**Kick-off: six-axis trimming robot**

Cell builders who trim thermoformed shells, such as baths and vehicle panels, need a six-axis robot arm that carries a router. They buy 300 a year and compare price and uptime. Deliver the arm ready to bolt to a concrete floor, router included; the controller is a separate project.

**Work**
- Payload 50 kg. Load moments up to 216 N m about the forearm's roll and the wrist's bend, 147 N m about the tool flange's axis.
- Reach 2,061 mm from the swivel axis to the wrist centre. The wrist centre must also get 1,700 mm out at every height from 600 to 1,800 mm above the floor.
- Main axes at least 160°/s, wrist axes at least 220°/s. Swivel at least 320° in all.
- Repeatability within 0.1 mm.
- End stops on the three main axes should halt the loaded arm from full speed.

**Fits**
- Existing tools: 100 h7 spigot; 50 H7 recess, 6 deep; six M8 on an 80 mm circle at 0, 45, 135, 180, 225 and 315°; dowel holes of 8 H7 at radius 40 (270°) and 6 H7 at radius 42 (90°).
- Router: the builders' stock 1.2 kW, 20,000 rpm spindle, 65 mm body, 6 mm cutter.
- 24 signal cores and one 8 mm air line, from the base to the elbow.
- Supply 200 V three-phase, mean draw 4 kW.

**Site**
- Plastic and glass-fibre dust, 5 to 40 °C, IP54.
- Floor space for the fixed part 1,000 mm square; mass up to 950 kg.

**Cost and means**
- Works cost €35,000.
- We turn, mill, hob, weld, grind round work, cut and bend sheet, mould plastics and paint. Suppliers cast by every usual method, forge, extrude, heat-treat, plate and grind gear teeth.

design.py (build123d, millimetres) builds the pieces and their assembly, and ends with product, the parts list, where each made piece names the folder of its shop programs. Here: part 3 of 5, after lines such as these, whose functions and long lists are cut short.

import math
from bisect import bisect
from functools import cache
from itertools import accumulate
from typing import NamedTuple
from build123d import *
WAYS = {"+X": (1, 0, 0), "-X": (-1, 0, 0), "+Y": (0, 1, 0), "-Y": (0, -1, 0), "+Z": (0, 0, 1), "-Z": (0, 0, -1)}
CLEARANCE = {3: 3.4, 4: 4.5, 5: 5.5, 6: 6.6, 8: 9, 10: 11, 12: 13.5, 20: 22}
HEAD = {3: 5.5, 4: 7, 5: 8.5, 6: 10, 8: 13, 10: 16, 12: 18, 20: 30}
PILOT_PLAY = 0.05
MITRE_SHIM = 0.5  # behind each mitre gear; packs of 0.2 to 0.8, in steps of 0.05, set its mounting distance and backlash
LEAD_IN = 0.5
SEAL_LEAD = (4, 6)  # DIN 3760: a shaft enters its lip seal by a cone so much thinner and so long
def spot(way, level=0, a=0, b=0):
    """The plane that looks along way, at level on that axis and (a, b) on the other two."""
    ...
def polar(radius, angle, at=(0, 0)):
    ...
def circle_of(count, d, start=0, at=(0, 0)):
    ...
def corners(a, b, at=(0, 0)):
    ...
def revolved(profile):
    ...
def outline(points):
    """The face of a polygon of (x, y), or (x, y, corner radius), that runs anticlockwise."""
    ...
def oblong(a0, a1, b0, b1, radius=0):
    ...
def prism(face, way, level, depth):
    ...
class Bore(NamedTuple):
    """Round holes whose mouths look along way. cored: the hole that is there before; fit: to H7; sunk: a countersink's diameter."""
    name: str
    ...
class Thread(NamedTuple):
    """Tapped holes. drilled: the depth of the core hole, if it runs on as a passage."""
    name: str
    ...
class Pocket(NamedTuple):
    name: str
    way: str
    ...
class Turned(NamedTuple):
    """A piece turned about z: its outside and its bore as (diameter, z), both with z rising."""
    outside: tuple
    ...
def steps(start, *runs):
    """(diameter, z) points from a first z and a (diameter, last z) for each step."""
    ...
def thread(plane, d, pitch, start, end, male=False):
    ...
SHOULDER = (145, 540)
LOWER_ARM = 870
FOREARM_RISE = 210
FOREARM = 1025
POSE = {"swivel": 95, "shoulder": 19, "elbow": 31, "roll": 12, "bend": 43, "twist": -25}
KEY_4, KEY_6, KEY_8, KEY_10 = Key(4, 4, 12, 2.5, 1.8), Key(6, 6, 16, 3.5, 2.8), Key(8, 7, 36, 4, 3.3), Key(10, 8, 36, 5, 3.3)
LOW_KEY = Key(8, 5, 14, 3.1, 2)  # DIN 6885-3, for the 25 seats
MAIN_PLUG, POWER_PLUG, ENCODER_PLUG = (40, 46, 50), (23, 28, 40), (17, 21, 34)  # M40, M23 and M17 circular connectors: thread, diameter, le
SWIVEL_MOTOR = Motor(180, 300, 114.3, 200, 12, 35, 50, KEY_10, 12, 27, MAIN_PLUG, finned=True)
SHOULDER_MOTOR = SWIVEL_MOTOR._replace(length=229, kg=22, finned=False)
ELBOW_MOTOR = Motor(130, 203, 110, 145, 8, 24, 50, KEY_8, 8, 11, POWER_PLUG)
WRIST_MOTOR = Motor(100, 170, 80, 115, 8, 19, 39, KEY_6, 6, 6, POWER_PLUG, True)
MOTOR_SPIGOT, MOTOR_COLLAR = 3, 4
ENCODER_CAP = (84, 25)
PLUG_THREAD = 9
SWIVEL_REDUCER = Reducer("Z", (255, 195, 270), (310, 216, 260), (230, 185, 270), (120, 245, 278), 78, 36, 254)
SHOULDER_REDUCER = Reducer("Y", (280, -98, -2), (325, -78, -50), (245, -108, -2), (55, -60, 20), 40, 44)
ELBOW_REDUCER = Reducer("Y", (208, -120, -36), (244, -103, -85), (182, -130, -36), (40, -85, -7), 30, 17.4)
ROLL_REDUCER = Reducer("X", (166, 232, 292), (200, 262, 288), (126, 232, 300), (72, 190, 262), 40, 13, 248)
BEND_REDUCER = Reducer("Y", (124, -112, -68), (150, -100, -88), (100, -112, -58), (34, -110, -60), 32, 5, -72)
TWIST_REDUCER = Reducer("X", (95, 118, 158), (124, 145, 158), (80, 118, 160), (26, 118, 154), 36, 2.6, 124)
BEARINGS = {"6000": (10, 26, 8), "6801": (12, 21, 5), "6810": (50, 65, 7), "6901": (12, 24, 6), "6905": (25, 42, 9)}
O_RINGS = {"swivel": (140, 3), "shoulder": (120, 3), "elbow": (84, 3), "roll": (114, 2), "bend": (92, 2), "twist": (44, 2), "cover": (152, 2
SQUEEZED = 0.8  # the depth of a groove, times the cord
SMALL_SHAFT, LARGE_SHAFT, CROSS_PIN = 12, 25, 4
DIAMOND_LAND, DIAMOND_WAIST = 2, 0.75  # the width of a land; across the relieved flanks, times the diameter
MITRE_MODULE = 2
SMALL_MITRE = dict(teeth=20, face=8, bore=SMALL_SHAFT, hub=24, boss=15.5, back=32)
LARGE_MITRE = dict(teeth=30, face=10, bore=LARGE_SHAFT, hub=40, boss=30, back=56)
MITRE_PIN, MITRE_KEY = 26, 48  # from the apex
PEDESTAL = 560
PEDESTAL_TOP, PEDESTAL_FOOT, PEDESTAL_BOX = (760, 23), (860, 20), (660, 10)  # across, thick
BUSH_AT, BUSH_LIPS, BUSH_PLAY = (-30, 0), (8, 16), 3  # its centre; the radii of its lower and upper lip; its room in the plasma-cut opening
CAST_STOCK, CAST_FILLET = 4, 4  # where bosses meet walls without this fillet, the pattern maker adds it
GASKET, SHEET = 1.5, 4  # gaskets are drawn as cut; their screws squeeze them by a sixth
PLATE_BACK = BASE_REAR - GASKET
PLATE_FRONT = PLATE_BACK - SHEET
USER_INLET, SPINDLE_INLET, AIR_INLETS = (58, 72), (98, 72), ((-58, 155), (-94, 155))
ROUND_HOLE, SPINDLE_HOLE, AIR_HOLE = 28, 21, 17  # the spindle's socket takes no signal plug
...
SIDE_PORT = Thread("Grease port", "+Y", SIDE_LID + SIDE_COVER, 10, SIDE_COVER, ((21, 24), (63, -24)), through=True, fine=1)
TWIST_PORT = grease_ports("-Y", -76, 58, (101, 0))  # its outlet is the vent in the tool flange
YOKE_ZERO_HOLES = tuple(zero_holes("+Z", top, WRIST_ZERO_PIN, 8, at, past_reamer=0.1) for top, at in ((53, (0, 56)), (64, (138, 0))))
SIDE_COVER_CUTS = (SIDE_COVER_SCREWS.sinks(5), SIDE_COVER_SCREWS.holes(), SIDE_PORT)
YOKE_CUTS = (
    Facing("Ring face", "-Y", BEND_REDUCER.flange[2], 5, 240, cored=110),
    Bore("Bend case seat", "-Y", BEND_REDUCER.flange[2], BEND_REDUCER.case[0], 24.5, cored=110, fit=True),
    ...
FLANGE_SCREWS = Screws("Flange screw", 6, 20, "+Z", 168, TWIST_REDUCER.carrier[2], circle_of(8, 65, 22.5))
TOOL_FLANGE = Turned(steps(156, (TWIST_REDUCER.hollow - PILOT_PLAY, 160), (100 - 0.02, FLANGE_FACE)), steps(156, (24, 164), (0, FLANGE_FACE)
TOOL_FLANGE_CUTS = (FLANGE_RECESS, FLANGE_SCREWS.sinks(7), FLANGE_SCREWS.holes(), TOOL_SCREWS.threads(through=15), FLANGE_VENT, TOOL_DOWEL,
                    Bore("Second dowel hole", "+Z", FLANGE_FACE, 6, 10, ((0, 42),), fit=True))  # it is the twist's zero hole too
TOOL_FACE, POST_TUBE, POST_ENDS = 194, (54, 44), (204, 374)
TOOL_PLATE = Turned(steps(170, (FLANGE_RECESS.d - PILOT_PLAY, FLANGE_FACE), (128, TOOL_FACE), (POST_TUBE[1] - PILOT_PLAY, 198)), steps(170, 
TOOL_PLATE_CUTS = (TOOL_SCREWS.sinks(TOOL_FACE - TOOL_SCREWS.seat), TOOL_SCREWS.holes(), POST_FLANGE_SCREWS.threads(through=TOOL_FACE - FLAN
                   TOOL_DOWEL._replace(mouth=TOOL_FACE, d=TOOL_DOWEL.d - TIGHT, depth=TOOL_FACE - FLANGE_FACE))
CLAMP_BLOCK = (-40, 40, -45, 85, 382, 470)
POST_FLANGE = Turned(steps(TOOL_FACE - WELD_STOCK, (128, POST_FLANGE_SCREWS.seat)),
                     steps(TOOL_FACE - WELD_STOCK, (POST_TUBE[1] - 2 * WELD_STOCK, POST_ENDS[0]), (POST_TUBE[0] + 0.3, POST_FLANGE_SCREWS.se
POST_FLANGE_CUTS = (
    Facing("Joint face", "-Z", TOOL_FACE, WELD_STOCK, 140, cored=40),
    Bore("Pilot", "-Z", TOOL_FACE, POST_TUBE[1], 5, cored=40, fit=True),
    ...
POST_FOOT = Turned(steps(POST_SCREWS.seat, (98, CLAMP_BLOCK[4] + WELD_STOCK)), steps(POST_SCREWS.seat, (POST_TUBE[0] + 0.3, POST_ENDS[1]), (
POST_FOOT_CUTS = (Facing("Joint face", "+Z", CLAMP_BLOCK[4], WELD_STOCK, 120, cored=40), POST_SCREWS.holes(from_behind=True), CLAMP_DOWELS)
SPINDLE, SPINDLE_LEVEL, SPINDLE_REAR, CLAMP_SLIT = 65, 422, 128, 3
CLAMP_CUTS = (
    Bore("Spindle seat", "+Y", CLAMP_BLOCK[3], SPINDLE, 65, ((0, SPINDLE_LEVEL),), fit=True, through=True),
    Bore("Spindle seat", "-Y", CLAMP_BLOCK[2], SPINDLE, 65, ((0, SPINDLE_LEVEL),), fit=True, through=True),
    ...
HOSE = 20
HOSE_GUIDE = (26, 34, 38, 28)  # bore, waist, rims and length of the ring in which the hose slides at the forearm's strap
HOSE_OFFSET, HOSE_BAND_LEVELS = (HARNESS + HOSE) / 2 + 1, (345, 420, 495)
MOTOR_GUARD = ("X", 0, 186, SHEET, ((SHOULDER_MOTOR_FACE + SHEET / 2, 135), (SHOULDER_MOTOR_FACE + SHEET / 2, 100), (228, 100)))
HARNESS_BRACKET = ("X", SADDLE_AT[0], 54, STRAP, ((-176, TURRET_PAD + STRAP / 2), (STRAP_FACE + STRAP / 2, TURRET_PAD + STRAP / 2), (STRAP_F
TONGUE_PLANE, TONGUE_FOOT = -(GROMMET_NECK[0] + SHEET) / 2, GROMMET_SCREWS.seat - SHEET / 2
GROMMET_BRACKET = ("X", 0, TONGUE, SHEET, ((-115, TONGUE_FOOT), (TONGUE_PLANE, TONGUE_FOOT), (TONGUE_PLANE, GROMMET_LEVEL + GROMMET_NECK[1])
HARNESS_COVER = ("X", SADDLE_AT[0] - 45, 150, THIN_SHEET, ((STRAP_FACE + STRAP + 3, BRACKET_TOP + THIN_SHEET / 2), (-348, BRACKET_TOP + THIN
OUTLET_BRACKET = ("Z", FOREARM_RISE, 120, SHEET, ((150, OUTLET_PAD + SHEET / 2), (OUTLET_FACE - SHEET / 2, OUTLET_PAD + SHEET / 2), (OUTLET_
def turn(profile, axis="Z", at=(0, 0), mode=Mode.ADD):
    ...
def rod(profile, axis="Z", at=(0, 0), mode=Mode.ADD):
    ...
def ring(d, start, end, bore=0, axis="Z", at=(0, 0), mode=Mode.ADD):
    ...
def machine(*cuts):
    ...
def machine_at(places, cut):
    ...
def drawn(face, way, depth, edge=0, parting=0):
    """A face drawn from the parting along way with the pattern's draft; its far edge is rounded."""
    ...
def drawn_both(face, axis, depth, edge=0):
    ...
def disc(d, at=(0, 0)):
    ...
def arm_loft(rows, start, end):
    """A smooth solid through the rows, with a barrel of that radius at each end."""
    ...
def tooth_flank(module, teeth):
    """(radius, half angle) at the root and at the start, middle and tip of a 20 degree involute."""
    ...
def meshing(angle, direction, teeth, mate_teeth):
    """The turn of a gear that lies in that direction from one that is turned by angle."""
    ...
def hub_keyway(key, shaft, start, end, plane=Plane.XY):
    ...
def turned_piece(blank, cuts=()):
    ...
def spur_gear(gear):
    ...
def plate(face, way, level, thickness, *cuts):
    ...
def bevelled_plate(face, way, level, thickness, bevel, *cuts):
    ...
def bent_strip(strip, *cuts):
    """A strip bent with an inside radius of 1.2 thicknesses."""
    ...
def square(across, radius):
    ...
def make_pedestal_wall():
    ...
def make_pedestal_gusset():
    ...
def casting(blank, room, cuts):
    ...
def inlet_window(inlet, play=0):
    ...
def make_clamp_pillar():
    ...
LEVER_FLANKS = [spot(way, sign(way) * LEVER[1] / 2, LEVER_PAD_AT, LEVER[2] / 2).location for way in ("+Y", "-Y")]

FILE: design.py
def make_swivel_wheel():
    return spur_gear(SWIVEL_WHEEL)


def make_swivel_pinion():
    return spur_gear(SWIVEL_PINION)


def make_motor_guard():
    return bent_strip(MOTOR_GUARD, GUARD_SCREWS.holes())


def make_harness_bracket():
    return bent_strip(HARNESS_BRACKET, BRACKET_SCREWS.holes(), SADDLE_SCREWS.threads(through=STRAP), HARNESS_COVER_SCREWS.threads())


def make_harness_cover():
    return bent_strip(HARNESS_COVER, HARNESS_COVER_SCREWS.holes())


def make_grommet_bracket():
    return bent_strip(GROMMET_BRACKET, GROMMET_SCREWS.holes())

# ---------------------------------------------------------------- lower arm

@cache
def arm_blank():
    with BuildPart() as part:
        add(arm_loft(ARM_ROWS, ARM_ROWS[0][1], ARM_ROWS[-1][1]))
        rod([(286, -150), (280, -100)], "Y")
        rod([(222, -160), (218, -122)], "Y", (0, LOWER_ARM))
        rod([(60, -193), (66, -180)], "Y", (0, LOWER_ARM))
        rod([(66, ARM_OUTSIDE - 3), (76, -200)], "Y", SPRING_TOP)
        for x, z, face in ARM_CORE_HOLES:
            rod([(90, face - 14), (78, face)], "Y", (x, z))
        add(drawn(oblong(RAIL_X - 22, RAIL_X + 22, 670, 750, 10), "-Y", 26, parting=RAIL_PAD + 26))
        rod([(86, -120), (78, STOP_SEAT.mouth)], "Y", STOP_SEAT.points[0])
        rod([(56, -146), (50, ELBOW_STOP_SEAT.mouth)], "Y", ELBOW_STOP_SEAT.points[0])
        add([Pos(0, ARM_PARTING, 0) * drawn_both(oblong(*sorted((x, 0.8 * x)), z - 22, z + 22, 5), "Y", 16) for x, z in ARM_PADS])
        for group in ELBOW_GROUPS:
            rod([(26, -168), (36, -163), (40, -120)], "Y", polar(70, group + 60, (0, LOWER_ARM)), Mode.SUBTRACT)
        rod([(100, -116), (112, -99)], "Y", mode=Mode.SUBTRACT)
        add(drawn(oblong(-39, 39, ARM_ROWS[0][0] - 1, -150), "-Y", 10, parting=ARM_PARTING - 0.2))
        rod([(50, -166), (66, -158), (72, -120)], "Y", (0, LOWER_ARM), Mode.SUBTRACT)
    return part.part


@cache
def arm_room():
    with BuildPart() as part:
        add(arm_loft(ARM_ROOM_ROWS, 40, 40))
        ring(312, -260, -100, axis="Y", mode=Mode.SUBTRACT)
        ring(64, -260, -100, axis="Y", at=SPRING_TOP, mode=Mode.SUBTRACT)
        for seat in (STOP_SEAT, ELBOW_STOP_SEAT):
            ring(seat.d + 32, -260, -100, axis="Y", at=seat.points[0], mode=Mode.SUBTRACT)
        for x in (-74, 74):
            rod([(22, 690), (36, 700), (36, 796), (22, 804)], at=(x, -178))
        for x, z, face in ARM_CORE_HOLES:
            rod([(56, ARM_PARTING), (50, face + 40)], "Y", (x, z))
        rod([(43, STOP_SEAT.mouth - STOP_SEAT.depth + 3), (38, STOP_SEAT.mouth + 40)], "Y", STOP_SEAT.points[0])
        rod([(276, -250), (280, ARM_OUTSIDE - 2), (268, ARM_DISH - 12), (250, ARM_DISH - 3)], "Y")
        add([prism(face, "-Y", POCKET_FLOOR - 3, 125) for face in screw_pockets(CAST_POCKET)])
    return part.part


def make_lower_arm():
    return casting(arm_blank(), arm_room(), ARM_PORTS + ARM_CUTS + ARM_DOWEL_HOLES)


def load_plate(face, screws, rows):
    return plate(face, "+Z", 0, LOAD_PLATE, Bore("Screw holes", "+Z", LOAD_PLATE, CLEARANCE[screws.d], LOAD_PLATE, screw_groups(rows)))


def make_shoulder_load_plate():
    return load_plate(outline(SHOULDER_PLATE), SHOULDER_ARM_SCREWS, SHOULDER_ROWS)


def make_elbow_load_plate():
    return load_plate(Face(outline(SCREW_POCKET).outer_wire().offset_2d(-0.5)), ELBOW_ARM_SCREWS, ELBOW_ROWS)


def make_stop_post():
    return turned_piece(STOP_POST, (STOP_POST_HOLE,))


def make_elbow_post():
    return turned_piece(ELBOW_POST, (ELBOW_POST_HOLE,))


def make_lower_spring_pin():
    return turned_piece(spring_pin(LOWER_EYE))


def make_upper_spring_pin():
    return turned_piece(spring_pin(UPPER_EYE))


def make_lower_spring_cap():
    return turned_piece(spring_cap(LOWER_EYE))


def make_upper_spring_cap():
    return turned_piece(spring_cap(UPPER_EYE))


def make_harness_rail():
    return bevelled_plate(RAIL_OUTLINE, "+Y", STRAP_FACE, RAIL, RAIL_BEVEL, *RAIL_CUTS)


def make_rail_spacer():
    return turned_piece(RAIL_SPACER)


# ---------------------------------------------------------------- elbow

@cache
def elbow_blank():
    wall = GEAR_CASE_REAR + 6
    top, bottom = (polar(ELBOW_HUB / 2, angle) for angle in HUB_TANGENTS)
    front = outline([bottom, *BELLY, (wall, 215, 14), (wall, top[1] - (wall - top[0]) * top[0] / top[1], 14), top])
    side = Face(Wire([*front.edges().sort_by(Axis.X)[1:], Edge.make_three_point_arc(top, (-ELBOW_HUB / 2, 0), bottom)]))
    wedge = outline([swung(angle, side * ELBOW_STOP_FACE, z, (0, 0)) for angle, side in ELBOW_STOP_ANGLES for z in (80, 220)[::side]])
    lug = (wedge & (disc(ELBOW_STOP_RING[1]) - disc(ELBOW_STOP_RING[0]))).face()
    with BuildPart() as ribs:
        add(drawn_both(oblong(205, 256, FOREARM_RISE - 11, FOREARM_RISE + 11), "Y", 130))
        rod([(252, 200), (252, 216), (214, 250), (198, 256)], "X", ROLL_AXIS, Mode.INTERSECT)
    with BuildPart() as case:
        rod([(GEAR_CASE, 100), (GEAR_CASE, 200), (250, 212), (214, 232), (205, 244), (203, 290)], "X", ROLL_AXIS)
        add(drawn_both(oblong(GEAR_CASE_REAR - 4, NOSE_FACE + 5, 40, 380), "Y", 140), mode=Mode.INTERSECT)
        add(drawn(oblong(60, wall + 5, 40, 140), "+Y", 140, parting=-140), mode=Mode.SUBTRACT)
    with BuildPart() as part:
        add([case.part, drawn(side, "-Y", 80, 10), drawn(outline([(wall, bottom[1] - (wall - bottom[0]) * bottom[0] / bottom[1], 14), *BELLY, (wall, 215, 14)]), "+Y", 70, 10)])
        rod([(246, ELBOW_FACE - 3), (250, -60)], "Y")
        add(drawn_both(oblong(wall - 2, 216, 262, ELBOW_PAD + 5, 6), "Y", ELBOW_PAD_SIDE, 3))
        add(drawn_both(oblong(200, NOSE_FACE - 3, 296, ELBOW_PAD + 4, 3), "Y", NOSE_LUG / 2, 2))
        add([ribs.part, drawn(lug, "-Y", 126), drawn(oblong(-ZERO_TAB[0] / 2, ZERO_TAB[0] / 2, -ELBOW_LUG[0] - 13, -110, 12), "-Y", 64)])
        add(drawn(oblong(145, 188, 172, 248, 8), "+Y", OUTLET_PAD + 3))
        rod([(200, ELBOW_FACE - 4), (196, -36), (188, -32)], "Y", mode=Mode.SUBTRACT)
    return part.part


@cache
def elbow_room():
    with BuildPart() as belly:
        add(prism(outline([(144, -62, 12), (205, -40, 60), (248, 85, 14), (202, 100, 12), (196, 175), (144, 175)]), "+Y", -64, 118))
        fillet(belly.faces().filter_by(Axis.Y).edges(), 6)
    with BuildPart() as part:
        rod([(120, 105), (120, 142), (214, 142), (226, 149), (226, 193), (176, 224), (158, 226), (158, 330)], "X", ROLL_AXIS)
        for at in WRIST_MOTORS_AT.values():
            rod([(86, 105), (86, 194), (76, 204)], "X", at)
        add(belly.part)
    return part.part


def make_elbow_housing():
    with BuildPart() as part:
        add(casting(elbow_blank(), elbow_room(), ELBOW_CUTS + ELBOW_JIG_HOLES))
        machine_at(ELBOW_BUFFER_PLACES, BUFFER_THREAD)
    return part.part


def make_motor_plate():
    return plate(outline(MOTOR_PLATE), "+X", WRIST_MOTOR_FACE, MOTOR_PLATE_THICKNESS, *MOTOR_PLATE_CUTS)


OUTLET_HOLES = (OUTLET_SCREWS.holes(), Bore("User outlet", "+X", OUTLET_FACE, ROUND_HOLE, SHEET, (USER_OUTLET,)), Bore("Air outlets", "+X", OUTLET_FACE, AIR_HOLE, SHEET, AIR_OUTLETS))


def make_outlet_bracket():
    return bent_strip(OUTLET_BRACKET, *OUTLET_HOLES)


def make_roll_wheel():
    return spur_gear(ROLL_WHEEL)


def make_bend_wheel():
    return spur_gear(BEND_WHEEL)


def make_twist_wheel():
    return spur_gear(TWIST_WHEEL)


def make_roll_pinion():
    return spur_gear(ROLL_PINION)


def make_bend_pinion():
    return spur_gear(BEND_PINION)


def make_twist_pinion():
    return spur_gear(TWIST_PINION)


# ---------------------------------------------------------------- forearm

@cache
def forearm_blank():
    with BuildPart() as part:
        rod(FOREARM_SKIN, "X")
        fillet(part.edges().filter_by(GeomType.CIRCLE).sort_by(Axis.X)[1:-1], 8)
        add(drawn_both(oblong(FOREARM_ROOT - 4.5, FOREARM_END + 4.5, -90, 90), "Z", 80), mode=Mode.INTERSECT)
        add([drawn(oblong(x - 13, x + 13, -39, 39, 12), "+Z", FOREARM_PAD_TOP + 3) for x in FOREARM_PADS])
        fillet(part.edges(Select.NEW), CAST_FILLET)
        turn([(135, COLLAR_SEAM), (140, COLLAR_SEAM - 2.5), (140, COLLAR_SEAM + 2.5)], "X", mode=Mode.SUBTRACT)
    return part.part


@cache
def forearm_room():
    with BuildPart() as part:
        rod(FOREARM_ROOM, "X")
    return part.part


def make_forearm():
    return casting(forearm_blank(), forearm_room(), FOREARM_CUTS)


def make_bend_tube():
    return turned_piece(BEND_TUBE, (TUBE_KEYWAY,))


def make_rear_bend_tube():
    return turned_piece(REAR_BEND_TUBE, (REAR_TUBE_KEYWAY,))


def make_twist_shaft():
    with BuildPart() as part:
        rod(TWIST_SHAFT_OUTSIDE, "X")
        machine(*TWIST_KEYWAYS, *TWIST_SHAFT_HOLES)
    return part.part


# ---------------------------------------------------------------- wrist

@cache
def head_blank():
    with BuildPart() as flange:
        ring(138, -210, -150, axis="X")
        add(drawn_both(oblong(HEAD_FLANGE[0] - 8.5, HEAD_FLANGE[1] + 4, -90, 90), "Z", 80), mode=Mode.INTERSECT)
    with BuildPart() as part:
        rod([(HEAD_RIM, -80), (HEAD_RIM, -54), (HEAD_DRUM, -50), (HEAD_DRUM, 80)], "Y")
        add(drawn_both(oblong(-70, 70, HEAD_SIDES[0] - 4, HEAD_SIDES[1] + 4), "Z", 60), mode=Mode.INTERSECT)
        rod([(100, -175), (96, -160), (80, -132), (NECK, -118), (NECK, 0)], "X")
        fillet(part.edges(Select.NEW), CAST_FILLET)
        add(flange.part)
    return part.part


@cache
def head_room():
    bore, wall = SUPPORT_SHOULDER
    with BuildPart() as part:
        rod([(64, -105), (64, -36), (84, -36), (91, -33), (91, wall - 3), (84, wall), (bore, wall), (bore, 90)], "Y")
        add(prism(oblong(-40, 40, -40, 40), "+X", WINDOW_LEVEL - 2.5, 20), mode=Mode.SUBTRACT)
        rod([(56, -235), (56, -150), (50, -90), (36, -74), (36, -41), (70, -31.5), (70, -20)], "X")
    return part.part


def make_wrist_head():
    with BuildPart() as part:
        add(casting(head_blank(), head_room(), HEAD_CUTS))
        ring(160, HEAD_FLANGE[1], HEAD_FLANGE[1] + HEAD_UNDERCUT[1], HEAD_UNDERCUT[0], "X", mode=Mode.SUBTRACT)
    return part.part


@cache
def yoke_blank():
    tangent = polar(YOKE_RING / 2, 78)
    with BuildPart() as cheek:
        add(prism((disc(YOKE_RING) + outline([(0, 0), (tangent[0], -tangent[1]), (145, -61), (145, 61), tangent])).face(), "+Y", -100, 200))
        add(drawn_both(outline([(-100, -92.5), (92, -92.5, 30), (137, -56, 20), (137, 56), (100, 56), (100, YOKE_GAP[0], 8), (-100, YOKE_GAP[0])]), "Z", 95), mode=Mode.INTERSECT)
    with BuildPart() as case:
        add(prism(outline(SIDE_CASE), "+Y", 40, 60))
        add(drawn_both(oblong(-60, 150, YOKE_GAP[1], SIDE_FACE + 4), "Z", 70), mode=Mode.INTERSECT)
    with BuildPart() as nose:
        rod([(132, 90), (124, 155)], "X")
        add(drawn_both(oblong(104, YOKE_NOSE + 4.5, -80, 80), "Z", 70), mode=Mode.INTERSECT)
    with BuildPart() as part:
        add([cheek.part, case.part, nose.part])
        add(prism(outline([(CROSS_SHAFTS[1] - 28.5 * math.sqrt(2), 0, 28.5), (106, -62.3), (106, 62.3)]), "+Y", -70, 125))
    return part.part


@cache
def yoke_room():
    with BuildPart() as part:
        rod([(116, -130), (116, -62), (106, -62), (106, -30)], "Y")
        add(prism(oblong(-33, CROSS_SHAFTS[1] + 33, -33, 33, 33), "+Y", SIDE_FLOOR + 3, 65))
        rod([(40, -20), (40, 70)], "Y", (CROSS_SHAFTS[1], 0))
        rod([(38, CROSS_SHAFTS[1]), (38, 120), (88, 120), (88, 185)], "X")
    return part.part


def make_yoke():
    return casting(yoke_blank(), yoke_room(), YOKE_CUTS + YOKE_ZERO_HOLES)


def make_round_cover():
    return turned_piece(ROUND_COVER, ROUND_COVER_CUTS)


SIDE_COVER_BEVEL = 2.5


def make_side_cover():
    with BuildPart() as part:
        add(prism(outline(SIDE_CASE), "+Y", SIDE_LID, SIDE_COVER))
        chamfer(part.faces().sort_by(Axis.Y)[-1].edges(), SIDE_COVER_BEVEL)
        machine(*SIDE_COVER_CUTS, IDLER_PIN_SEAT)
    return part.part


def make_side_gasket():
    return plate(outline(SIDE_CASE), "+Y", SIDE_FACE, SIDE_GASKET, SIDE_COVER_SCREWS.holes(), Pocket("Opening", "+Y", SIDE_LID, SIDE_GASKET, (SIDE_ROOM,)))


def make_cartridge():
    root, width = CARTRIDGE_GROOVE
    with BuildPart() as part:
        turn(CARTRIDGE.profile())
        for z in CARTRIDGE_GROOVES:
            ring(60, z - width / 2, z + width / 2, root, mode=Mode.SUBTRACT)
        machine(CARTRIDGE_SCREWS.holes())
    return part.part


def make_cartridge_shim():
    return plate((disc(70) - disc(50.5)).face(), "+Z", SIDE_FLOOR, MITRE_SHIM, CARTRIDGE_SCREWS.holes())


def make_cross_shaft():
    return turned_piece(CROSS_SHAFT, CROSS_SHAFT_HOLES)


def make_side_gear():
    return spur_gear(SIDE_GEAR)


def make_idler():
    return spur_gear(IDLER)


def make_idler_pin():
    return turned_piece(IDLER_PIN)


def make_bend_input_shaft():
    return turned_piece(BEND_INPUT, BEND_INPUT_CUTS)


def make_twist_input_shaft():
    return turned_piece(TWIST_INPUT, TWIST_INPUT_CUTS)


# ---------------------------------------------------------------- flange and router head

def make_tool_flange():
    return turned_piece(TOOL_FLANGE, TOOL_FLANGE_CUTS)


def make_tool_plate():
    return turned_piece(TOOL_PLATE, TOOL_PLATE_CUTS)


def make_post_flange():
    return turned_piece(POST_FLANGE, POST_FLANGE_CUTS)


def make_post_tube():
    with BuildPart() as part:
        ring(POST_TUBE[0], *POST_ENDS, POST_TUBE[1])
    return part.part


def make_post_foot():
    return turned_piece(POST_FOOT, POST_FOOT_CUTS)


def make_spindle_clamp():
    x0, x1, y0, y1, z0, z1 = CLAMP_BLOCK
    slit = Pocket("Slit", "+Z", z1, z1 - SPINDLE_LEVEL, (oblong(-CLAMP_SLIT / 2, CLAMP_SLIT / 2, y0, y1),))
    return plate(oblong(x0, x1, y0, y1), "+Z", z0, z1 - z0, *CLAMP_CUTS, slit)


# ---------------------------------------------------------------- bought parts

def hex_socket(d, top, depth):
    extrude(Pos(0, 0, top) * outline(list(circle_of(6, d))), -depth, mode=Mode.SUBTRACT)


@cache
def make_screw(d, length):
    with BuildPart() as part:
        rod([(d - 1.2, -length), (d, 0.6 - length), (d, 0), (HEAD[d], 0), (HEAD[d], 0.9 * d), (HEAD[d] - 0.18 * d, d)])
        hex_socket(0.92 * d, d, 0.55 * d)
    return part.part


def make_cap_screw():
    with BuildPart() as part:
        rod([(6.8, -CAP_SCREW), (8, 0.6 - CAP_SCREW), (8, -4.96), (17.92, 0)])
        hex_socket(5.8, 0, 3.5)
    return part.part


@cache
def make_grub(d, length):
    with BuildPart() as part:
        rod([(d - 1.2, -length), (d, 0.6 - length), (d, 0)])
        hex_socket(0.58 * d, 0, 0.5 * d)
    return part.part


@cache
def make_pin(d, length):
    with BuildPart() as part:
        rod([(0.8 * d, 0), (d, 0.1 * d), (d, length - 0.1 * d), (0.8 * d, length)])
    return part.part


@cache
def make_diamond_pin(d, length, shank, collar=None):
    """A round shank, and a head whose flanks are relieved along x. collar: diameter and thickness."""
    head, land, waist = d - PILOT_PLAY, DIAMOND_LAND / 2, DIAMOND_WAIST * d / 2
    rise = math.sqrt((head / 2) ** 2 - land ** 2)
    flank = outline([(land, rise), (waist, 0), (land, -rise), (land, -d), (d, -d), (d, d), (land, d)])
    with BuildPart() as part:
        rod([(0.8 * d, 0), (d, 0.1 * d), (d, shank), (head, shank), (head, length - 0.1 * d), (0.8 * d, length)])
        for angle in (0, 180):
            extrude(Pos(0, 0, shank) * Rot(0, 0, angle) * flank, length - shank, dir=WAYS["+Z"], mode=Mode.SUBTRACT)
        if collar:
            rod([(collar[0], shank), (collar[0], shank + collar[1])])
    return part.part

@cache
def make_ring(bore, d, height):
    with BuildPart() as part:
        ring(d, 0, height, bore)
    return part.part


def bearing_ring(name, outer):
    bore, d, width = BEARINGS[name]
    race = bore + 0.32 * (d - bore)
    return make_ring(race + 0.1, d, width) if outer else make_ring(bore, race, width)


def make_lip_seal(bore, d, width):
    with BuildPart() as part:
        turn([(bore + 1, 0), (d, 0), (d, width), (d - 4, width), (d - 4, 2), (bore + 5, 2), (bore + 5, width - 1), (bore, width - 1), (bore - 0.4, width - 3)])
    return part.part


def make_needle_seal():
    bore, d, width = NEEDLE_SEAL
    with BuildPart() as part:
        turn([(bore + 1, 0), (d, 0), (d, width), (d - 1.5, width), (d - 2, 1.5), (bore + 0.6, width - 0.3), (bore - 0.2, width - 0.8)])
    return part.part


def make_sealing_cap(d, height):
    with BuildPart() as part:
        turn([(d - 5, 0), (d, 0), (d, height), (0, height), (0, height - 2), (d - 5, height - 2)])
    return part.part


def make_o_ring(bore, cord):
    with BuildPart() as part:
        Torus((bore + cord) / 2, cord / 2)
    return part.part


@cache
def make_key(key):
    return plate(oblong(-key.w / 2, key.w / 2, -key.length / 2, key.length / 2, key.w / 2), "+X", 0, key.h)


def make_motor(motor):
    """Flange, ribbed stator housing, brake housing and encoder cap, with their two sockets."""
    wide, brake, cap = motor.flange, 85 - motor.length, ENCODER_CAP[1] - motor.length
    with BuildPart() as part:
        extrude(square(wide, wide / 16), -motor.plate)
        extrude(outline([(*p, 4) for p in circle_of(8, (wide - 4) / math.cos(math.pi / 8), 22.5)]), brake)
        add([prism(Rot(0, 0, 45 * k) * oblong(wide / 2 - 4.5, wide / 2, y - wide / 45, y + wide / 45), "-Z", -motor.plate - 6, -brake - motor.plate - 12)
             for k in range(8) for y in (-wide / 12, wide / 12)], mode=Mode.SUBTRACT)
        rod([(ENCODER_CAP[0] - 6, -motor.length), (ENCODER_CAP[0], 3 - motor.length), (ENCODER_CAP[0], cap), (wide - 12, cap), (wide - 6, cap + 3), (wide - 6, brake)])
        if motor.finned:
            add([prism(Rot(0, 0, angle) * oblong(0.38 * wide, wide / 2, -3.5, 3.5), "+Z", cap, brake - cap - 6) for angle in range(20, 341, 10)], mode=Mode.SUBTRACT)
        rod([(motor.spigot - PILOT_PLAY, 0), (motor.spigot - PILOT_PLAY, MOTOR_SPIGOT - LEAD_IN), (motor.spigot - 1, MOTOR_SPIGOT)])
        for plane, (d, outside, _) in zip(motor.sockets(), (motor.plug, ENCODER_PLUG)):
            add(plane * revolved([(0, -10), (outside, -10), (outside, 0), (d, 0), (d, PLUG_THREAD), (0, PLUG_THREAD)]))
        rod([(d + (0.1 if d == motor.shaft + 6 else 2), z) for d, z in rotor_profile(motor, 1)] + [(motor.shaft + 6.1, 10)], mode=Mode.SUBTRACT)
        machine(motor.screws("Flange", 0, "-Z", 0, (0, 0)).holes())
    return part.part


def rotor_profile(motor, gap=0):
    """Encoder disc, brake disc and magnet core on their journals."""
    journal, rear = motor.shaft + 6, -motor.length
    return list(steps(rear + 12 - gap, (56, rear + 16 + gap), (journal, rear + 48 - gap), (0.7 * motor.flange, rear + 56 + gap), (journal, rear + 90 - gap),
                      (0.5 * motor.flange, -motor.plate - 8 + gap), (journal, MOTOR_COLLAR)))


def key_place(key, shaft, middle):
    return Pos(shaft / 2 - key.in_shaft, 0, middle)


def motor_key(motor):
    return key_place(motor.key, motor.shaft, motor.reach - 4 - motor.key.length / 2)


def shaft_thread(motor):
    return Thread("End thread", "+Z", motor.reach, motor.end_screw, 2 * motor.end_screw + 3)


@cache
def make_rotor(motor):
    with BuildPart() as part:
        rod(rotor_profile(motor) + [(motor.shaft - 0.01, MOTOR_COLLAR), (motor.shaft - 0.01, motor.reach - 1), (motor.shaft - 2, motor.reach)])
        add(motor_key(motor) * make_key(motor.key), mode=Mode.SUBTRACT)
        machine(shaft_thread(motor))
    return part.part


def carrier_profile(reducer, play):
    """The carrier's outside, with the rib that its two angular contact bearings hold."""
    d, start, end = reducer.carrier
    _, first, last = reducer.flange
    rib = d + (reducer.case[0] - d) / 2
    return steps(start, (d - PILOT_PLAY + 2 * play, first + 2 - play), (rib + 2 * play, last - 2 + play), (d - PILOT_PLAY + 2 * play, end))


def gear_profile(reducer, play):
    """The input gear's outside, with the rib that its bearing holds."""
    d, start, end = reducer.gear
    rib = [(d - 0.02 + 2 * play, reducer.rib - play), (d + 6 + 2 * play, reducer.rib + 6 + play)] if reducer.rib else []
    return steps(start - 2 * play, *rib, (d - 0.02 + 2 * play, end + 2 * play))


def make_reducer_case(reducer, at, *cuts):
    (d, start, end), (flange, first, last) = reducer.case, reducer.flange
    with BuildPart() as part:
        turn(Turned(steps(start, (d - PILOT_PLAY, first), (flange, last), *[(d - PILOT_PLAY, end)] * (end > last))).profile(), reducer.axis, at)
        rod(carrier_profile(reducer, 0.04), reducer.axis, at, Mode.SUBTRACT)
        machine(*cuts)
    return part.part


def make_reducer_carrier(reducer, o_ring, *cuts):
    with BuildPart() as part:
        turn(Turned(carrier_profile(reducer, 0), steps(reducer.carrier[1], (min(reducer.hollow, reducer.gear[0]), reducer.carrier[2]))).profile(), reducer.axis)
        rod(gear_profile(reducer, 0.05), reducer.axis, mode=Mode.SUBTRACT)
        (bore, cord), face = o_ring
        ring(bore + 2.7 * cord, face - SQUEEZED * cord, face + SQUEEZED * cord, bore, reducer.axis, mode=Mode.SUBTRACT)
        machine(*cuts)
    return part.part


def make_reducer_gear(reducer, bore, *cuts):
    _, start, end = reducer.gear
    with BuildPart() as part:
        turn(Turned(gear_profile(reducer, 0), steps(start, (bore, end))).profile())
        if bore == SMALL_SHAFT:
            hub_keyway(KEY_4, bore, start, end)
        machine(*cuts)
    return part.part


def make_input_gear(reducer, motor, screw):
    """The sleeve that goes on the motor's shaft; z is the distance from the motor's face."""
    outside = (*steps(MOTOR_COLLAR, (reducer.gear[0], screw.seat - SEAL_LEAD[1])), (reducer.gear[0] - SEAL_LEAD[0], screw.seat))
    with BuildPart() as part:
        turn(Turned(outside, steps(MOTOR_COLLAR, (motor.shaft, motor.reach + 1), (CLEARANCE[screw.d], screw.seat))).profile())
        hub_keyway(motor.key, motor.shaft, MOTOR_COLLAR, motor.reach)
    return part.part


def make_mitre_gear(teeth, face, bore, hub, boss, back):
    """Teeth on a 45 degree cone whose apex is the origin."""
    # The curved Zerol teeth are drawn straight
    radius = MITRE_MODULE * teeth / 2
    cone = radius * math.sqrt(2)
    flank = [(r / math.sqrt(2), 2 * radius - r / math.sqrt(2), half * math.sqrt(2) - 3 / teeth) for r, half in tooth_flank(MITRE_MODULE, teeth * math.sqrt(2))]
    (root, root_z, _), (tip, tip_z, _), toe = flank[0], flank[-1], 1 - face / cone
    rim = [polar(r / z, k * 360 / teeth + side * half) for k in range(teeth) for side in (-1, 1) for r, z, half in flank[::-side]]
    with BuildPart() as part:
        loft([Face(Wire.make_polygon([(x * z, y * z, z) for x, y in rim])) for z in (toe * tip_z - 1, root_z + 2)], ruled=True)
        rod([(2 * toe * root - 1, toe * root_z + 0.5), (2 * toe * tip + 0.2, toe * tip_z - 0.1), (2 * tip + 0.2, tip_z - 0.1), (2 * root - 3, root_z + 1.5)], mode=Mode.INTERSECT)
        rod(steps(root_z, (hub, back - 2), (boss, back)))
        ring(bore, 0, back, mode=Mode.SUBTRACT)
        if bore == SMALL_SHAFT:
            ring(CROSS_PIN, -hub, hub, axis="X", at=(0, MITRE_PIN), mode=Mode.SUBTRACT)
        else:
            hub_keyway(LOW_KEY, bore, 0, back)
            machine(MITRE_THREAD)
    return part.part


MITRE_THREAD = Thread("Set screw thread", "-Y", -LARGE_MITRE["hub"] / 2, 6, 9, ((0, MITRE_KEY),), through=True)
SPRING_PISTON, SPRING_MOUTH = (27, 43), SPRING_SHUT - UPPER_EYE[0] / 2 - 5


def make_spring_tube():
    with BuildPart() as part:
        turn(Turned(steps(-LOWER_EYE[1] / 2, (LOWER_EYE[0], LOWER_EYE[1] / 2))).profile(), "Y")
        rod([(SPRING_TUBE, 20), (SPRING_TUBE, SPRING_MOUTH - 2), (SPRING_TUBE - 4, SPRING_MOUTH)])
        rod(steps(SPRING_PISTON[0], (SPRING_BORE, SPRING_PISTON[1] + SPRING_STROKE), (SPRING_ROD + 0.1, SPRING_MOUTH)), mode=Mode.SUBTRACT)
        ring(30, -50, 50, axis="Y", mode=Mode.SUBTRACT)
    return part.part


def make_spring_sleeve():
    (d, length), top = SPRING_SLEEVE, SPRING_MOUTH + 4
    with BuildPart() as part:
        turn([(d - 3, top - length), (d, top - length), (d, top - 2), (d - 4, top), (SPRING_NECK, top), (SPRING_NECK, top - 3), (d - 3, top - 3)])
    return part.part


def make_spring_rod():
    """The gas passes through the piston, so it pushes on the rod's section alone."""
    with BuildPart() as part:
        rod(steps(SPRING_PISTON[0], (SPRING_BORE - 0.1, SPRING_PISTON[1]), (SPRING_ROD, SPRING_MOUTH + 1), (SPRING_NECK, SPRING_MOUTH + 4), (SPRING_ROD, SPRING_SHUT - 20)))
        turn(Turned(steps(-UPPER_EYE[1] / 2, (UPPER_EYE[0], UPPER_EYE[1] / 2)), steps(-UPPER_EYE[1] / 2, (30, UPPER_EYE[1] / 2))).profile(), "Y", (0, SPRING_SHUT))
        machine(Bore("Gas ways", "+Z", SPRING_PISTON[1], 8, SPRING_PISTON[1] - SPRING_PISTON[0], circle_of(4, 40)))
    return part.part


def make_buffer(d, height):
    with BuildPart() as part:
        rod([(8, -12), (8, 0), (d, 0), (d, height - 3), (d - 6, height)])
    return part.part


def make_lever_pad():
    length, thickness, height = LEVER_PAD
    return plate(oblong(-length / 2, length / 2, -height / 2, height / 2, 3), "+Z", 0, thickness, LEVER_PAD_SCREWS.sinks(thickness - LEVER_PAD_SCREWS.seat), LEVER_PAD_SCREWS.holes())


def make_grommet():
    (d, height), top = GROMMET, GROMMET_RIM[1]
    return turned_piece(Turned(steps(0, (d + 0.4, height), GROMMET_NECK, GROMMET_RIM)), [Bore("Cable way", "+Z", top, cable, top, (polar(*at),)) for cable, *at in TRUNKS.values()])


def make_grommet_band():
    """Drawn 0.4 into the grommet's neck, and round the bracket's tongue."""
    def shape(grow):
        r, w = GROMMET_NECK[0] / 2 - 0.4 + grow, TONGUE / 2 + grow / 2
        return disc(2 * r) + outline([polar(r, 215), (-w, behind - grow), (w, behind - grow), polar(r, -35)])

    (wide, thickness), behind = GROMMET_BAND, TONGUE_PLANE - SHEET / 2
    with BuildPart() as part:
        add(prism((shape(thickness) - shape(0)).face(), "-Z", 0, wide))
        add(prism(oblong(-10, 10, behind - 11, behind - thickness), "-Z", 0, wide))
        ring(8, -18, 12, axis="X", at=(behind - 6, -wide / 2))
    return part.part


def make_plug(d, outside, length):
    with BuildPart() as part:
        turn([(d, 0), (outside, 0), (outside, 15), (outside - 3, 16), (outside - 3, length - 9), (outside - 1, length - 8), (outside - 7, length), (0, length), (0, PLUG_THREAD + 1), (d, PLUG_THREAD + 1)])
    return part.part


def make_inlet(inlet):
    (y, z), studs = inlet.at, inlet.window[0] / 2 + 10
    with BuildPart() as part:
        add(prism(Pos(y, z) * outline(inlet.flange), "-X", PLATE_FRONT, inlet.screws.grip))
        add(prism(inlet_window(inlet, -2), "-X", PLATE_FRONT, 24))
        add(prism(inlet_window(inlet, 0.5), "+X", PLATE_FRONT, INLET_DEPTH))
        ring(6, y - studs, y + studs, axis="Y", at=(PLATE_FRONT - 15, z))
        add(prism(inlet_window(inlet, 1), "-X", PLATE_FRONT - 10, 14), mode=Mode.SUBTRACT)
        machine(inlet.screws.holes())
    return part.part


INLET_DEPTH = 20


def make_round_socket(hole):
    with BuildPart() as part:
        rod(steps(-INLET_DEPTH, (hole - 1, 0), (hole + 2, SOCKET_BARREL[1])))
        extrude(outline(list(circle_of(6, hole + 11))), 5)
        ring(hole - 6, *SOCKET_BARREL, mode=Mode.SUBTRACT)
    return part.part


def make_socket_cap():
    start, end = SOCKET_BARREL
    return turned_piece(Turned(steps(start + 2, (ROUND_HOLE + 8, end + 3)), steps(start + 2, (ROUND_HOLE + 2, end), (0, end + 3))))


def make_air_fitting():
    with BuildPart() as part:
        ring(AIR_HOLE - 1, -INLET_DEPTH, 0)
        extrude(outline(list(circle_of(6, AIR_HOLE + 11))), AIR_BODY)
        rod(steps(-INLET_DEPTH, (8, 4), (AIR_PORT[0], AIR_BODY)), mode=Mode.SUBTRACT)
    return part.part


def make_relief_valve():
    with BuildPart() as part:
        rod([(9, -8), (10, -7.5), (10, 7), (11, 7), (11, 12), (8, 14)])
        extrude(outline(list(circle_of(6, 16))), 6)
    return part.part


def make_earth_lug():
    wide, length, thickness = EARTH_LUG
    with BuildPart() as part:
        extrude((disc(wide) + oblong(-2.5, 2.5, -12, 0) - disc(5.3)).face(), thickness)
        ring(6, -length, -9, 3.6, "Y", (0, 3))
    return part.part


def make_earth_nut():
    return plate(outline(list(circle_of(6, 9.2))) - disc(5), "+Z", 0, 4.7)


def make_bulkhead_nut(d):
    return plate(outline(list(circle_of(6, d + 11))) - disc(d - 1), "-Z", -SHEET, 5)


def bulkhead_thread(d, male):
    return [thread(Plane.XY, d - 1, 1.5, *((0, -INLET_DEPTH) if male else (-SHEET, -SHEET - 5)), male)]


GLAND_LENGTH = 20
# For each cable, the flats and the body of its gland: M12, M16 and M32 to EN 62444; the hose and the harness are conduits, in M25 and M40 fittings.
GLAND_SIZES = {7: (15, 14), 8: (20, 19), 9: (20, 19), 10: (20, 19), 18: (36, 34), HOSE: (30, 28), HARNESS: (46, 50)}
# Each gland: the face that it is on, its place there, and its cable's diameter.
TURRET_GLANDS = {**{name: ("+X", y, z, TRUNKS[name][0]) for name, y, z in (("power", -50, 383), ("encoder", -94, 358), ("user", -126, 358), ("air", -126, 388), ("spindle", -94, 388))},
                 "harness": ("-Y", -210, 331, HARNESS), "hose": ("-Y", -219, 383, HOSE), "swivel encoder": ("+Y", -218, 380, 7), "shoulder encoder": ("+Y", -208, 335, 7)}
ELBOW_GLANDS = {"harness": ("-X", -44, 369, HARNESS), "roll power": ("-X", 0, 382, 9), "roll encoder": ("-X", 0, 355, 7), "bend power": ("-X", 29, 382, 9), "bend encoder": ("-X", 29, 355, 7),
                "twist power": ("-X", 58, 382, 9), "twist encoder": ("-X", 58, 355, 7), "elbow power": ("+Y", 152, 383, 10), "elbow encoder": ("+Y", 152, 357, 7),
                "user": ("+Y", 182, 383, 10), "air": ("+Y", 182, 357, 8)}


def gland_plane(box, gland):
    way, a, b, _ = gland
    return spot(way, box[2 * "XYZ".index(way[1]) + (way[0] == "+")], a, b)


def make_junction_box(box, glands, screws):
    x0, x1, y0, y1, z0, z1 = box
    with BuildPart() as part:
        add(prism(oblong(x0, x1, y0, y1, 6), "+Z", z0, z1 - z0))
        fillet(part.faces().sort_by(Axis.Z)[-1].edges(), 2)
        add(prism(oblong(x0 - 2, x1 + 2, y0 - 15, y1 + 15, 5), "+Z", z0, screws.grip))
        add(prism((oblong(x0 - 1, x1 + 1, y0 - 1, y1 + 1) - oblong(x0 + 0.6, x1 - 0.6, y0 + 0.6, y1 - 0.6, 5.4)).face(), "+Z", z1 - 3, 0.6), mode=Mode.SUBTRACT)
        for gland in glands.values():
            plane, (flats, body) = gland_plane(box, gland), GLAND_SIZES[gland[3]]
            extrude(plane * Pos(0, 0, -3) * outline(list(circle_of(6, flats / math.cos(math.pi / 6)))), 9)
            add(plane * revolved([(0, 6), (body, 6), (body, GLAND_LENGTH - 3), (gland[3] + 3, GLAND_LENGTH), (0, GLAND_LENGTH)]))
        add(prism(oblong(x0 + 3, x1 - 3, y0 + 3, y1 - 3, 12), "+Z", z0 + 4, z1 - z0 - 7), mode=Mode.SUBTRACT)
        add(prism(oblong(x0 + 25, x1 - 25, y0 + 12, y1 - 12), "+Z", z0 + 4, 30))
        machine(screws.holes(), Bore("Lid screws", "+Z", z1, 6, 2, corners(x1 - x0 - 14, y1 - y0 - 14, ((x0 + x1) / 2, (y0 + y1) / 2))))
    return part.part


def make_saddle():
    y, z, r = HARNESS_PLANE, SADDLE_AT[1], HARNESS / 2
    hoop = oblong(y - r - 3, y + 60, z - r - 3, z + r + 3, r + 3) + oblong(STRAP_FACE - 3, STRAP_FACE, z - 40, z + 40) - oblong(y - r, y + 70, z - r, z + r, r) - oblong(STRAP_FACE, 0, 0, 600)
    return plate(hoop.face(), "+X", SADDLE_AT[0] - 12, 24, SADDLE_SCREWS.holes())


def band_round(d, cable, offset, grow):
    """The outline round a circle and a cable that lies at offset along +x."""
    angle = math.degrees(math.acos((d - cable) / 2 / offset))
    side = [polar(cable / 2 + grow, angle, (offset, 0)), polar(d / 2 + grow, angle)]
    return (disc(d + 2 * grow) + outline([(x, -y) for x, y in side[::-1]] + side) + disc(cable + 2 * grow, (offset, 0))).face()


def make_hose_strap(d, held, offset):
    return plate((band_round(d, held, offset, 1.5) - band_round(d, held, offset, 0)).face(), "+Z", -10, 20)


def make_hose_guide():
    bore, waist, rim, length = HOSE_GUIDE
    half = [(waist, 10.5), (rim, 10.5), (rim, length / 2), (waist, length / 2), (bore + 3, 11), (bore, 4)]
    with BuildPart() as part:
        turn(half + [(d, -z) for d, z in half[::-1]])
    return part.part


def make_band(hose=False):
    """Round the rail and the harness, and the hose beside them if it takes that in."""
    def shape(grow):
        r, w = HARNESS / 2 + grow, RAIL_WIDTH / 2 + grow
        far = HOSE_OFFSET + HOSE / 2 + grow
        side = [(4, -r, 20), (far, -7.5 - grow, 9), (far, 3.5 + grow, 9)] if hose else [(r, -r, r), (r, 8), (w, HARNESS / 2)]
        return outline([(-r, -r, r), *side, (w, r + RAIL), (-w, r + RAIL), (-w, HARNESS / 2), (-r, 8)])

    return plate((shape(1) - shape(0)).face(), "+Z", -6, 12)


HOSE_CLIP_EYE = (20, HOSE / 2 + HOSE_CLIP_SCREW.grip)


def make_hose_clip():
    loop = disc(2 * HOSE_CLIP_EYE[1], HOSE_CLIP_EYE) + oblong(-7, HOSE_CLIP_EYE[0], 0, HOSE_CLIP_SCREW.grip) - disc(HOSE, HOSE_CLIP_EYE)
    return plate(loop.face(), "+X", -7.5, 15, HOSE_CLIP_SCREW.holes())


def make_spindle():
    """z runs from the post's axis to the rear of the spindle."""
    with BuildPart() as part:
        rod([(44, -80), (48, -78), (48, -52), (SPINDLE - 0.02, -48), (SPINDLE - 0.02, 88), (74, 88), (74, SPINDLE_REAR - 5), (66, SPINDLE_REAR)])
        add(SPINDLE_SOCKET * revolved([(0, -2), (POWER_PLUG[0], -2), (POWER_PLUG[0], PLUG_THREAD), (0, PLUG_THREAD)]))
        rod(steps(-80, (15.1, -31), (34, 71), (15.1, 91)), mode=Mode.SUBTRACT)
        machine(Bore("Fan vents", "+Z", SPINDLE_REAR, 7, 8, tuple(polar(24, a) for a in range(0, 181, 30))))
    return part.part


SPINDLE_SOCKET = spot("+Z", SPINDLE_REAR, 0, -17)


def make_spindle_shaft():
    with BuildPart() as part:
        rod(steps(COLLET_NOSE, (COLLET_THREAD, COLLET_NOSE + 11), (15, -30), (32, 70), (15, 90)))
        rod([(COLLET[0], COLLET_NOSE), (COLLET[1], COLLET_NOSE + COLLET[2]), (COLLET[1], -124)], mode=Mode.SUBTRACT)
    return part.part


COLLET, COLLET_THREAD, COLLET_NOSE = (11, 7, 14), 14, -147  # ER11: the cone's diameters and length


def make_collet():
    with BuildPart() as part:
        turn([(5.98, COLLET_NOSE - 4), (COLLET[0], COLLET_NOSE - 4), (COLLET[0], COLLET_NOSE), (COLLET[1], COLLET_NOSE + COLLET[2]), (5.98, COLLET_NOSE + COLLET[2])])
        add([prism(Rot(0, 0, angle) * oblong(-6, 6, -0.2, 0.2), "+Z", COLLET_NOSE - 4, COLLET[2]) for angle in (0, 90)], mode=Mode.SUBTRACT)
    return part.part


def make_collet_nut():
    with BuildPart() as part:
        extrude(Pos(0, 0, COLLET_NOSE - 5.5) * outline(list(circle_of(6, 19.6))), 12.5)
        rod(steps(COLLET_NOSE - 5.5, (8, COLLET_NOSE - 4), (COLLET_THREAD, COLLET_NOSE + 7)), mode=Mode.SUBTRACT)
    return part.part


def make_cutter():
    with BuildPart() as part:
        ring(6, -190, -128)
        add([prism(Rot(0, 0, angle) * outline([(0.8, 0), (4, -0.6), (4, 4), (-1.5, 4)]), "+Z", -190, 22) for angle in (0, 180)], mode=Mode.SUBTRACT)
    return part.part


# ---------------------------------------------------------------- where the links stand

def on(frame, way, level=0, at=(0, 0), turned=0):
    return frame * spot(way, level, *at).location * Rot(0, 0, turned)


def point(frame, *p):
    return list((frame * Pos(*p)).position)


def heading(frame, way):
    return list((frame * Pos(*WAYS.get(way, way))).position - frame.position)


BASE = Pos(0, 0, PEDESTAL) * Rot(0, 0, -90)
TURRET = BASE * Rot(0, 0, POSE["swivel"])
SHOULDER_AXIS = TURRET * Pos(SHOULDER[0], 0, SHOULDER[1])
ARM = SHOULDER_AXIS * Rot(0, POSE["shoulder"], 0)
ARM_TOP = ARM * Pos(0, 0, LOWER_ARM)
ELBOW = ARM_TOP * Rot(0, POSE["elbow"], 0)
ROLL = ELBOW * Pos(0, 0, FOREARM_RISE) * Rot(POSE["roll"], 0, 0)
WRIST = ROLL * Pos(FOREARM, 0, 0)
YOKE = WRIST * Rot(0, POSE["bend"], 0)
TWIST = YOKE * Rot(POSE["twist"], 0, 0)
TOOL = on(TWIST, "+X")
ROUTER = on(TOOL, "+Y", 0, (0, SPINDLE_LEVEL))
FLOOR = Pos(0, 0, 0)
WALLS = [FLOOR * Pos(0, 0, PEDESTAL_FOOT[1]) * Rot(0, 0, 90 * k) for k in range(4)]

SPRING_SPAN = Vector(swung(POSE["shoulder"], *SPRING_TOP)) - Vector(SPRING_FOOT)
SPRING_OUT = SPRING_SPAN.length - SPRING_SHUT
SPRING = TURRET * Pos(SPRING_FOOT[0], SPRING_PLANE, SPRING_FOOT[1]) * Rot(0, math.degrees(math.atan2(SPRING_SPAN.X, SPRING_SPAN.Y)), 0)
SPRING_PINS = on(TURRET, "-Y", ARM_OUTSIDE, SPRING_FOOT), on(ARM, "-Y", ARM_OUTSIDE, SPRING_TOP)
SPRING_CAPS = [pin * Pos(0, 0, spring_pin(eye).outside[-1][1]) for pin, eye in zip(SPRING_PINS, (LOWER_EYE, UPPER_EYE))]

WRIST_GEARS = {"roll": (ROLL_WHEEL, ROLL_PINION), "bend": (BEND_WHEEL, BEND_PINION), "twist": (TWIST_WHEEL, TWIST_PINION)}
MOTORS = {"swivel": SWIVEL_MOTOR, "shoulder": SHOULDER_MOTOR, "elbow": ELBOW_MOTOR, "roll": WRIST_MOTOR, "bend": WRIST_MOTOR, "twist": WRIST_MOTOR}
STATOR = {"swivel": on(TURRET, "-Z", SWIVEL_MOTOR_FACE, SWIVEL_MOTOR_AT, 180), "shoulder": on(TURRET, "-Y", SHOULDER_MOTOR_FACE, SHOULDER, -90), "elbow": on(ELBOW, "-Y", ELBOW_MOTOR_FACE, turned=180),
          **{axis: on(ELBOW, "+X", WRIST_MOTOR_FACE, at) for axis, at in WRIST_MOTORS_AT.items()}}
ROTOR = {**STATOR, "swivel": on(TURRET, "-Z", SWIVEL_MOTOR_FACE, SWIVEL_MOTOR_AT, -meshing(0, SWIVEL_MOTOR_ANGLE, SWIVEL_WHEEL.teeth, SWIVEL_PINION.teeth)),
         **{axis: STATOR[axis] * Rot(0, 0, meshing(POSE["roll"], WRIST_MOTOR_ANGLES[axis], wheel.teeth, pinion.teeth)) for axis, (wheel, pinion) in WRIST_GEARS.items()}}
SHAFTS = on(ROLL, "+X")
CROSS_TURN = 180 / SMALL_MITRE["teeth"] - POSE["bend"]
CARTRIDGES = [on(YOKE, "+Y", 0, (x, 0)) for x in CROSS_SHAFTS]
CROSS = [place * Rot(0, 0, CROSS_TURN) for place in CARTRIDGES]
IDLER_AXIS = on(YOKE, "+Y", 0, (IDLER_X, 0), meshing(CROSS_TURN, 0, SIDE_GEAR.teeth, IDLER.teeth))
FOREARM_MITRES = on(WRIST, "-X")
BEND_AXIS = on(WRIST, "-Y", turned=180 / LARGE_MITRE["teeth"])
TWIST_AXIS = on(YOKE, "+X", CROSS_SHAFTS[1], turned=180 / SMALL_MITRE["teeth"] - CROSS_TURN)
COVER = on(YOKE, "-Y")
BUSH = on(BASE, "+Z", 0, BUSH_AT)
STOP_LEVER = on(BASE, "+Z", LEVER_LEVEL, LEVER_PIVOT)
LEVER_PADS = [STOP_LEVER * flank for flank in LEVER_FLANKS]
HOSE_CLIPS = {"turret": on(TURRET, "-Y", SADDLE_SCREWS.seat, SADDLE_SCREWS.points[0], 180), "elbow housing": on(ELBOW, "-Y", -ELBOW_PAD_SIDE, HOSE_CLIP_AT, -35)}
EARTH = on(BASE, "+X", PLATE_BACK, EARTH_STUD, -45)
EARTH_LUGS = [EARTH, *(on(BASE, screw.way, screw.face, screw.points[0], turned) for screw, turned in zip(EARTH_SCREWS, (90, 0, 180)))]
# Each strap: its place, the diameters of the link and of what it holds, and the distance between them.
HOSE_STRAPS = {"Forearm strap": (on(ROLL, "+X", 575, turned=215), 104, HOSE_GUIDE[1], (104 + HOSE_GUIDE[2]) / 2),
               "Wrist strap": (on(WRIST, "+X", -100, turned=150), NECK, HOSE + 1, (NECK + HOSE) / 2 + 1),
               "Post strap": (on(TOOL, "+Z", 295, turned=140), POST_TUBE[0], HOSE + 1, (POST_TUBE[0] + HOSE) / 2 + 1)}
O_RING_SEATS = {"swivel": (BASE, "+Z", SWIVEL_REDUCER.carrier[1]), "shoulder": (ARM, "+Y", SHOULDER_REDUCER.carrier[1]), "elbow": (ARM_TOP, "+Y", ELBOW_REDUCER.carrier[1]),
                "roll": (ROLL, "-X", ROLL_REDUCER.carrier[2]), "bend": (WRIST, "-Y", BEND_REDUCER.carrier[2]), "twist": (TWIST, "-X", TWIST_REDUCER.carrier[2]),
                "cover": (YOKE, "-Y", BEND_REDUCER.flange[2])}
ELBOW_CARRIER_THREADS = ELBOW_ARM_SCREWS._replace(points=screw_groups(ELBOW_ROWS, ELBOW_GROUPS)).threads()
TWIST_CARRIER_THREADS = FLANGE_SCREWS._replace(way="+X").threads()


def groove(axis):
    return O_RINGS[axis], O_RING_SEATS[axis][2]

def o_ring(axis):
    return on(*O_RING_SEATS[axis]) * Pos(0, 0, SQUEEZED / 2 * O_RINGS[axis][1]) * make_o_ring(*O_RINGS[axis])


def hose_strap(name):
    place, *sizes = HOSE_STRAPS[name]
    return place * make_hose_strap(*sizes)


def strap_eye(name):
    place, *_, offset = HOSE_STRAPS[name]
    return place * Pos(offset, 0, 0)


def plugs(frame, *ports):
    return [on(frame, port.way, port.mouth, at) * make_grub(10, 8) for port in ports for at in port.points]


if __name__ == "__main__":
    wall, gusset, guard, buffer, band, arm_cap = make_pedestal_wall(), make_pedestal_gusset(), make_motor_guard(), make_buffer(*BUFFER), make_band(), make_sealing_cap(*ARM_CAP)
    elbow_buffer, lever_pad, hose_band, hose_clip, socket_cap = make_buffer(*ELBOW_BUFFER), make_lever_pad(), make_band(hose=True), make_hose_clip(), make_socket_cap()
    cartridge, cross_shaft, side_gear, rail_spacer, cap_screw = make_cartridge(), make_cross_shaft(), make_side_gear(), make_rail_spacer(), make_cap_screw()
    small_mitre, large_mitre, wrist_motor = make_mitre_gear(**SMALL_MITRE), make_mitre_gear(**LARGE_MITRE), make_motor(WRIST_MOTOR)
    shoulder_plate, elbow_plate, pillar, earth_lug = make_shoulder_load_plate(), make_elbow_load_plate(), make_clamp_pillar(), make_earth_lug()
    cartridge_shim, cartridge_ring, needle_seal = make_cartridge_shim(), make_o_ring(*CARTRIDGE_O_RING), make_needle_seal()
    main_plug, power_plug, encoder_plug = make_plug(*MAIN_PLUG), make_plug(*POWER_PLUG), make_plug(*ENCODER_PLUG)
    grease_plugs = {"turret": plugs(TURRET, *TURRET_PORTS), "elbow": plugs(ELBOW, *ELBOW_PORTS), "head": plugs(WRIST, HEAD_PORT), "cover": plugs(COVER, COVER_PORT),
                    "side": plugs(YOKE, SIDE_PORT), "twist": plugs(YOKE, TWIST_PORT), "arm": plugs(ARM, *ARM_PORTS)}
    sockets, spindle_inlet = [on(BASE, "-X", PLATE_FRONT, USER_INLET), on(ELBOW, "+X", OUTLET_FACE, USER_OUTLET)], on(BASE, "-X", PLATE_FRONT, SPINDLE_INLET, 30)
    fittings = [*(on(BASE, "-X", PLATE_FRONT, at) for at in AIR_INLETS), *(on(ELBOW, "+X", OUTLET_FACE, at) for at in AIR_OUTLETS)]
    pinned = [(FOREARM_MITRES, MITRE_PIN), *((place, z) for place in CROSS for z in (MITRE_PIN, SIDE_GEAR_PIN)), (TWIST_AXIS, MITRE_PIN)]
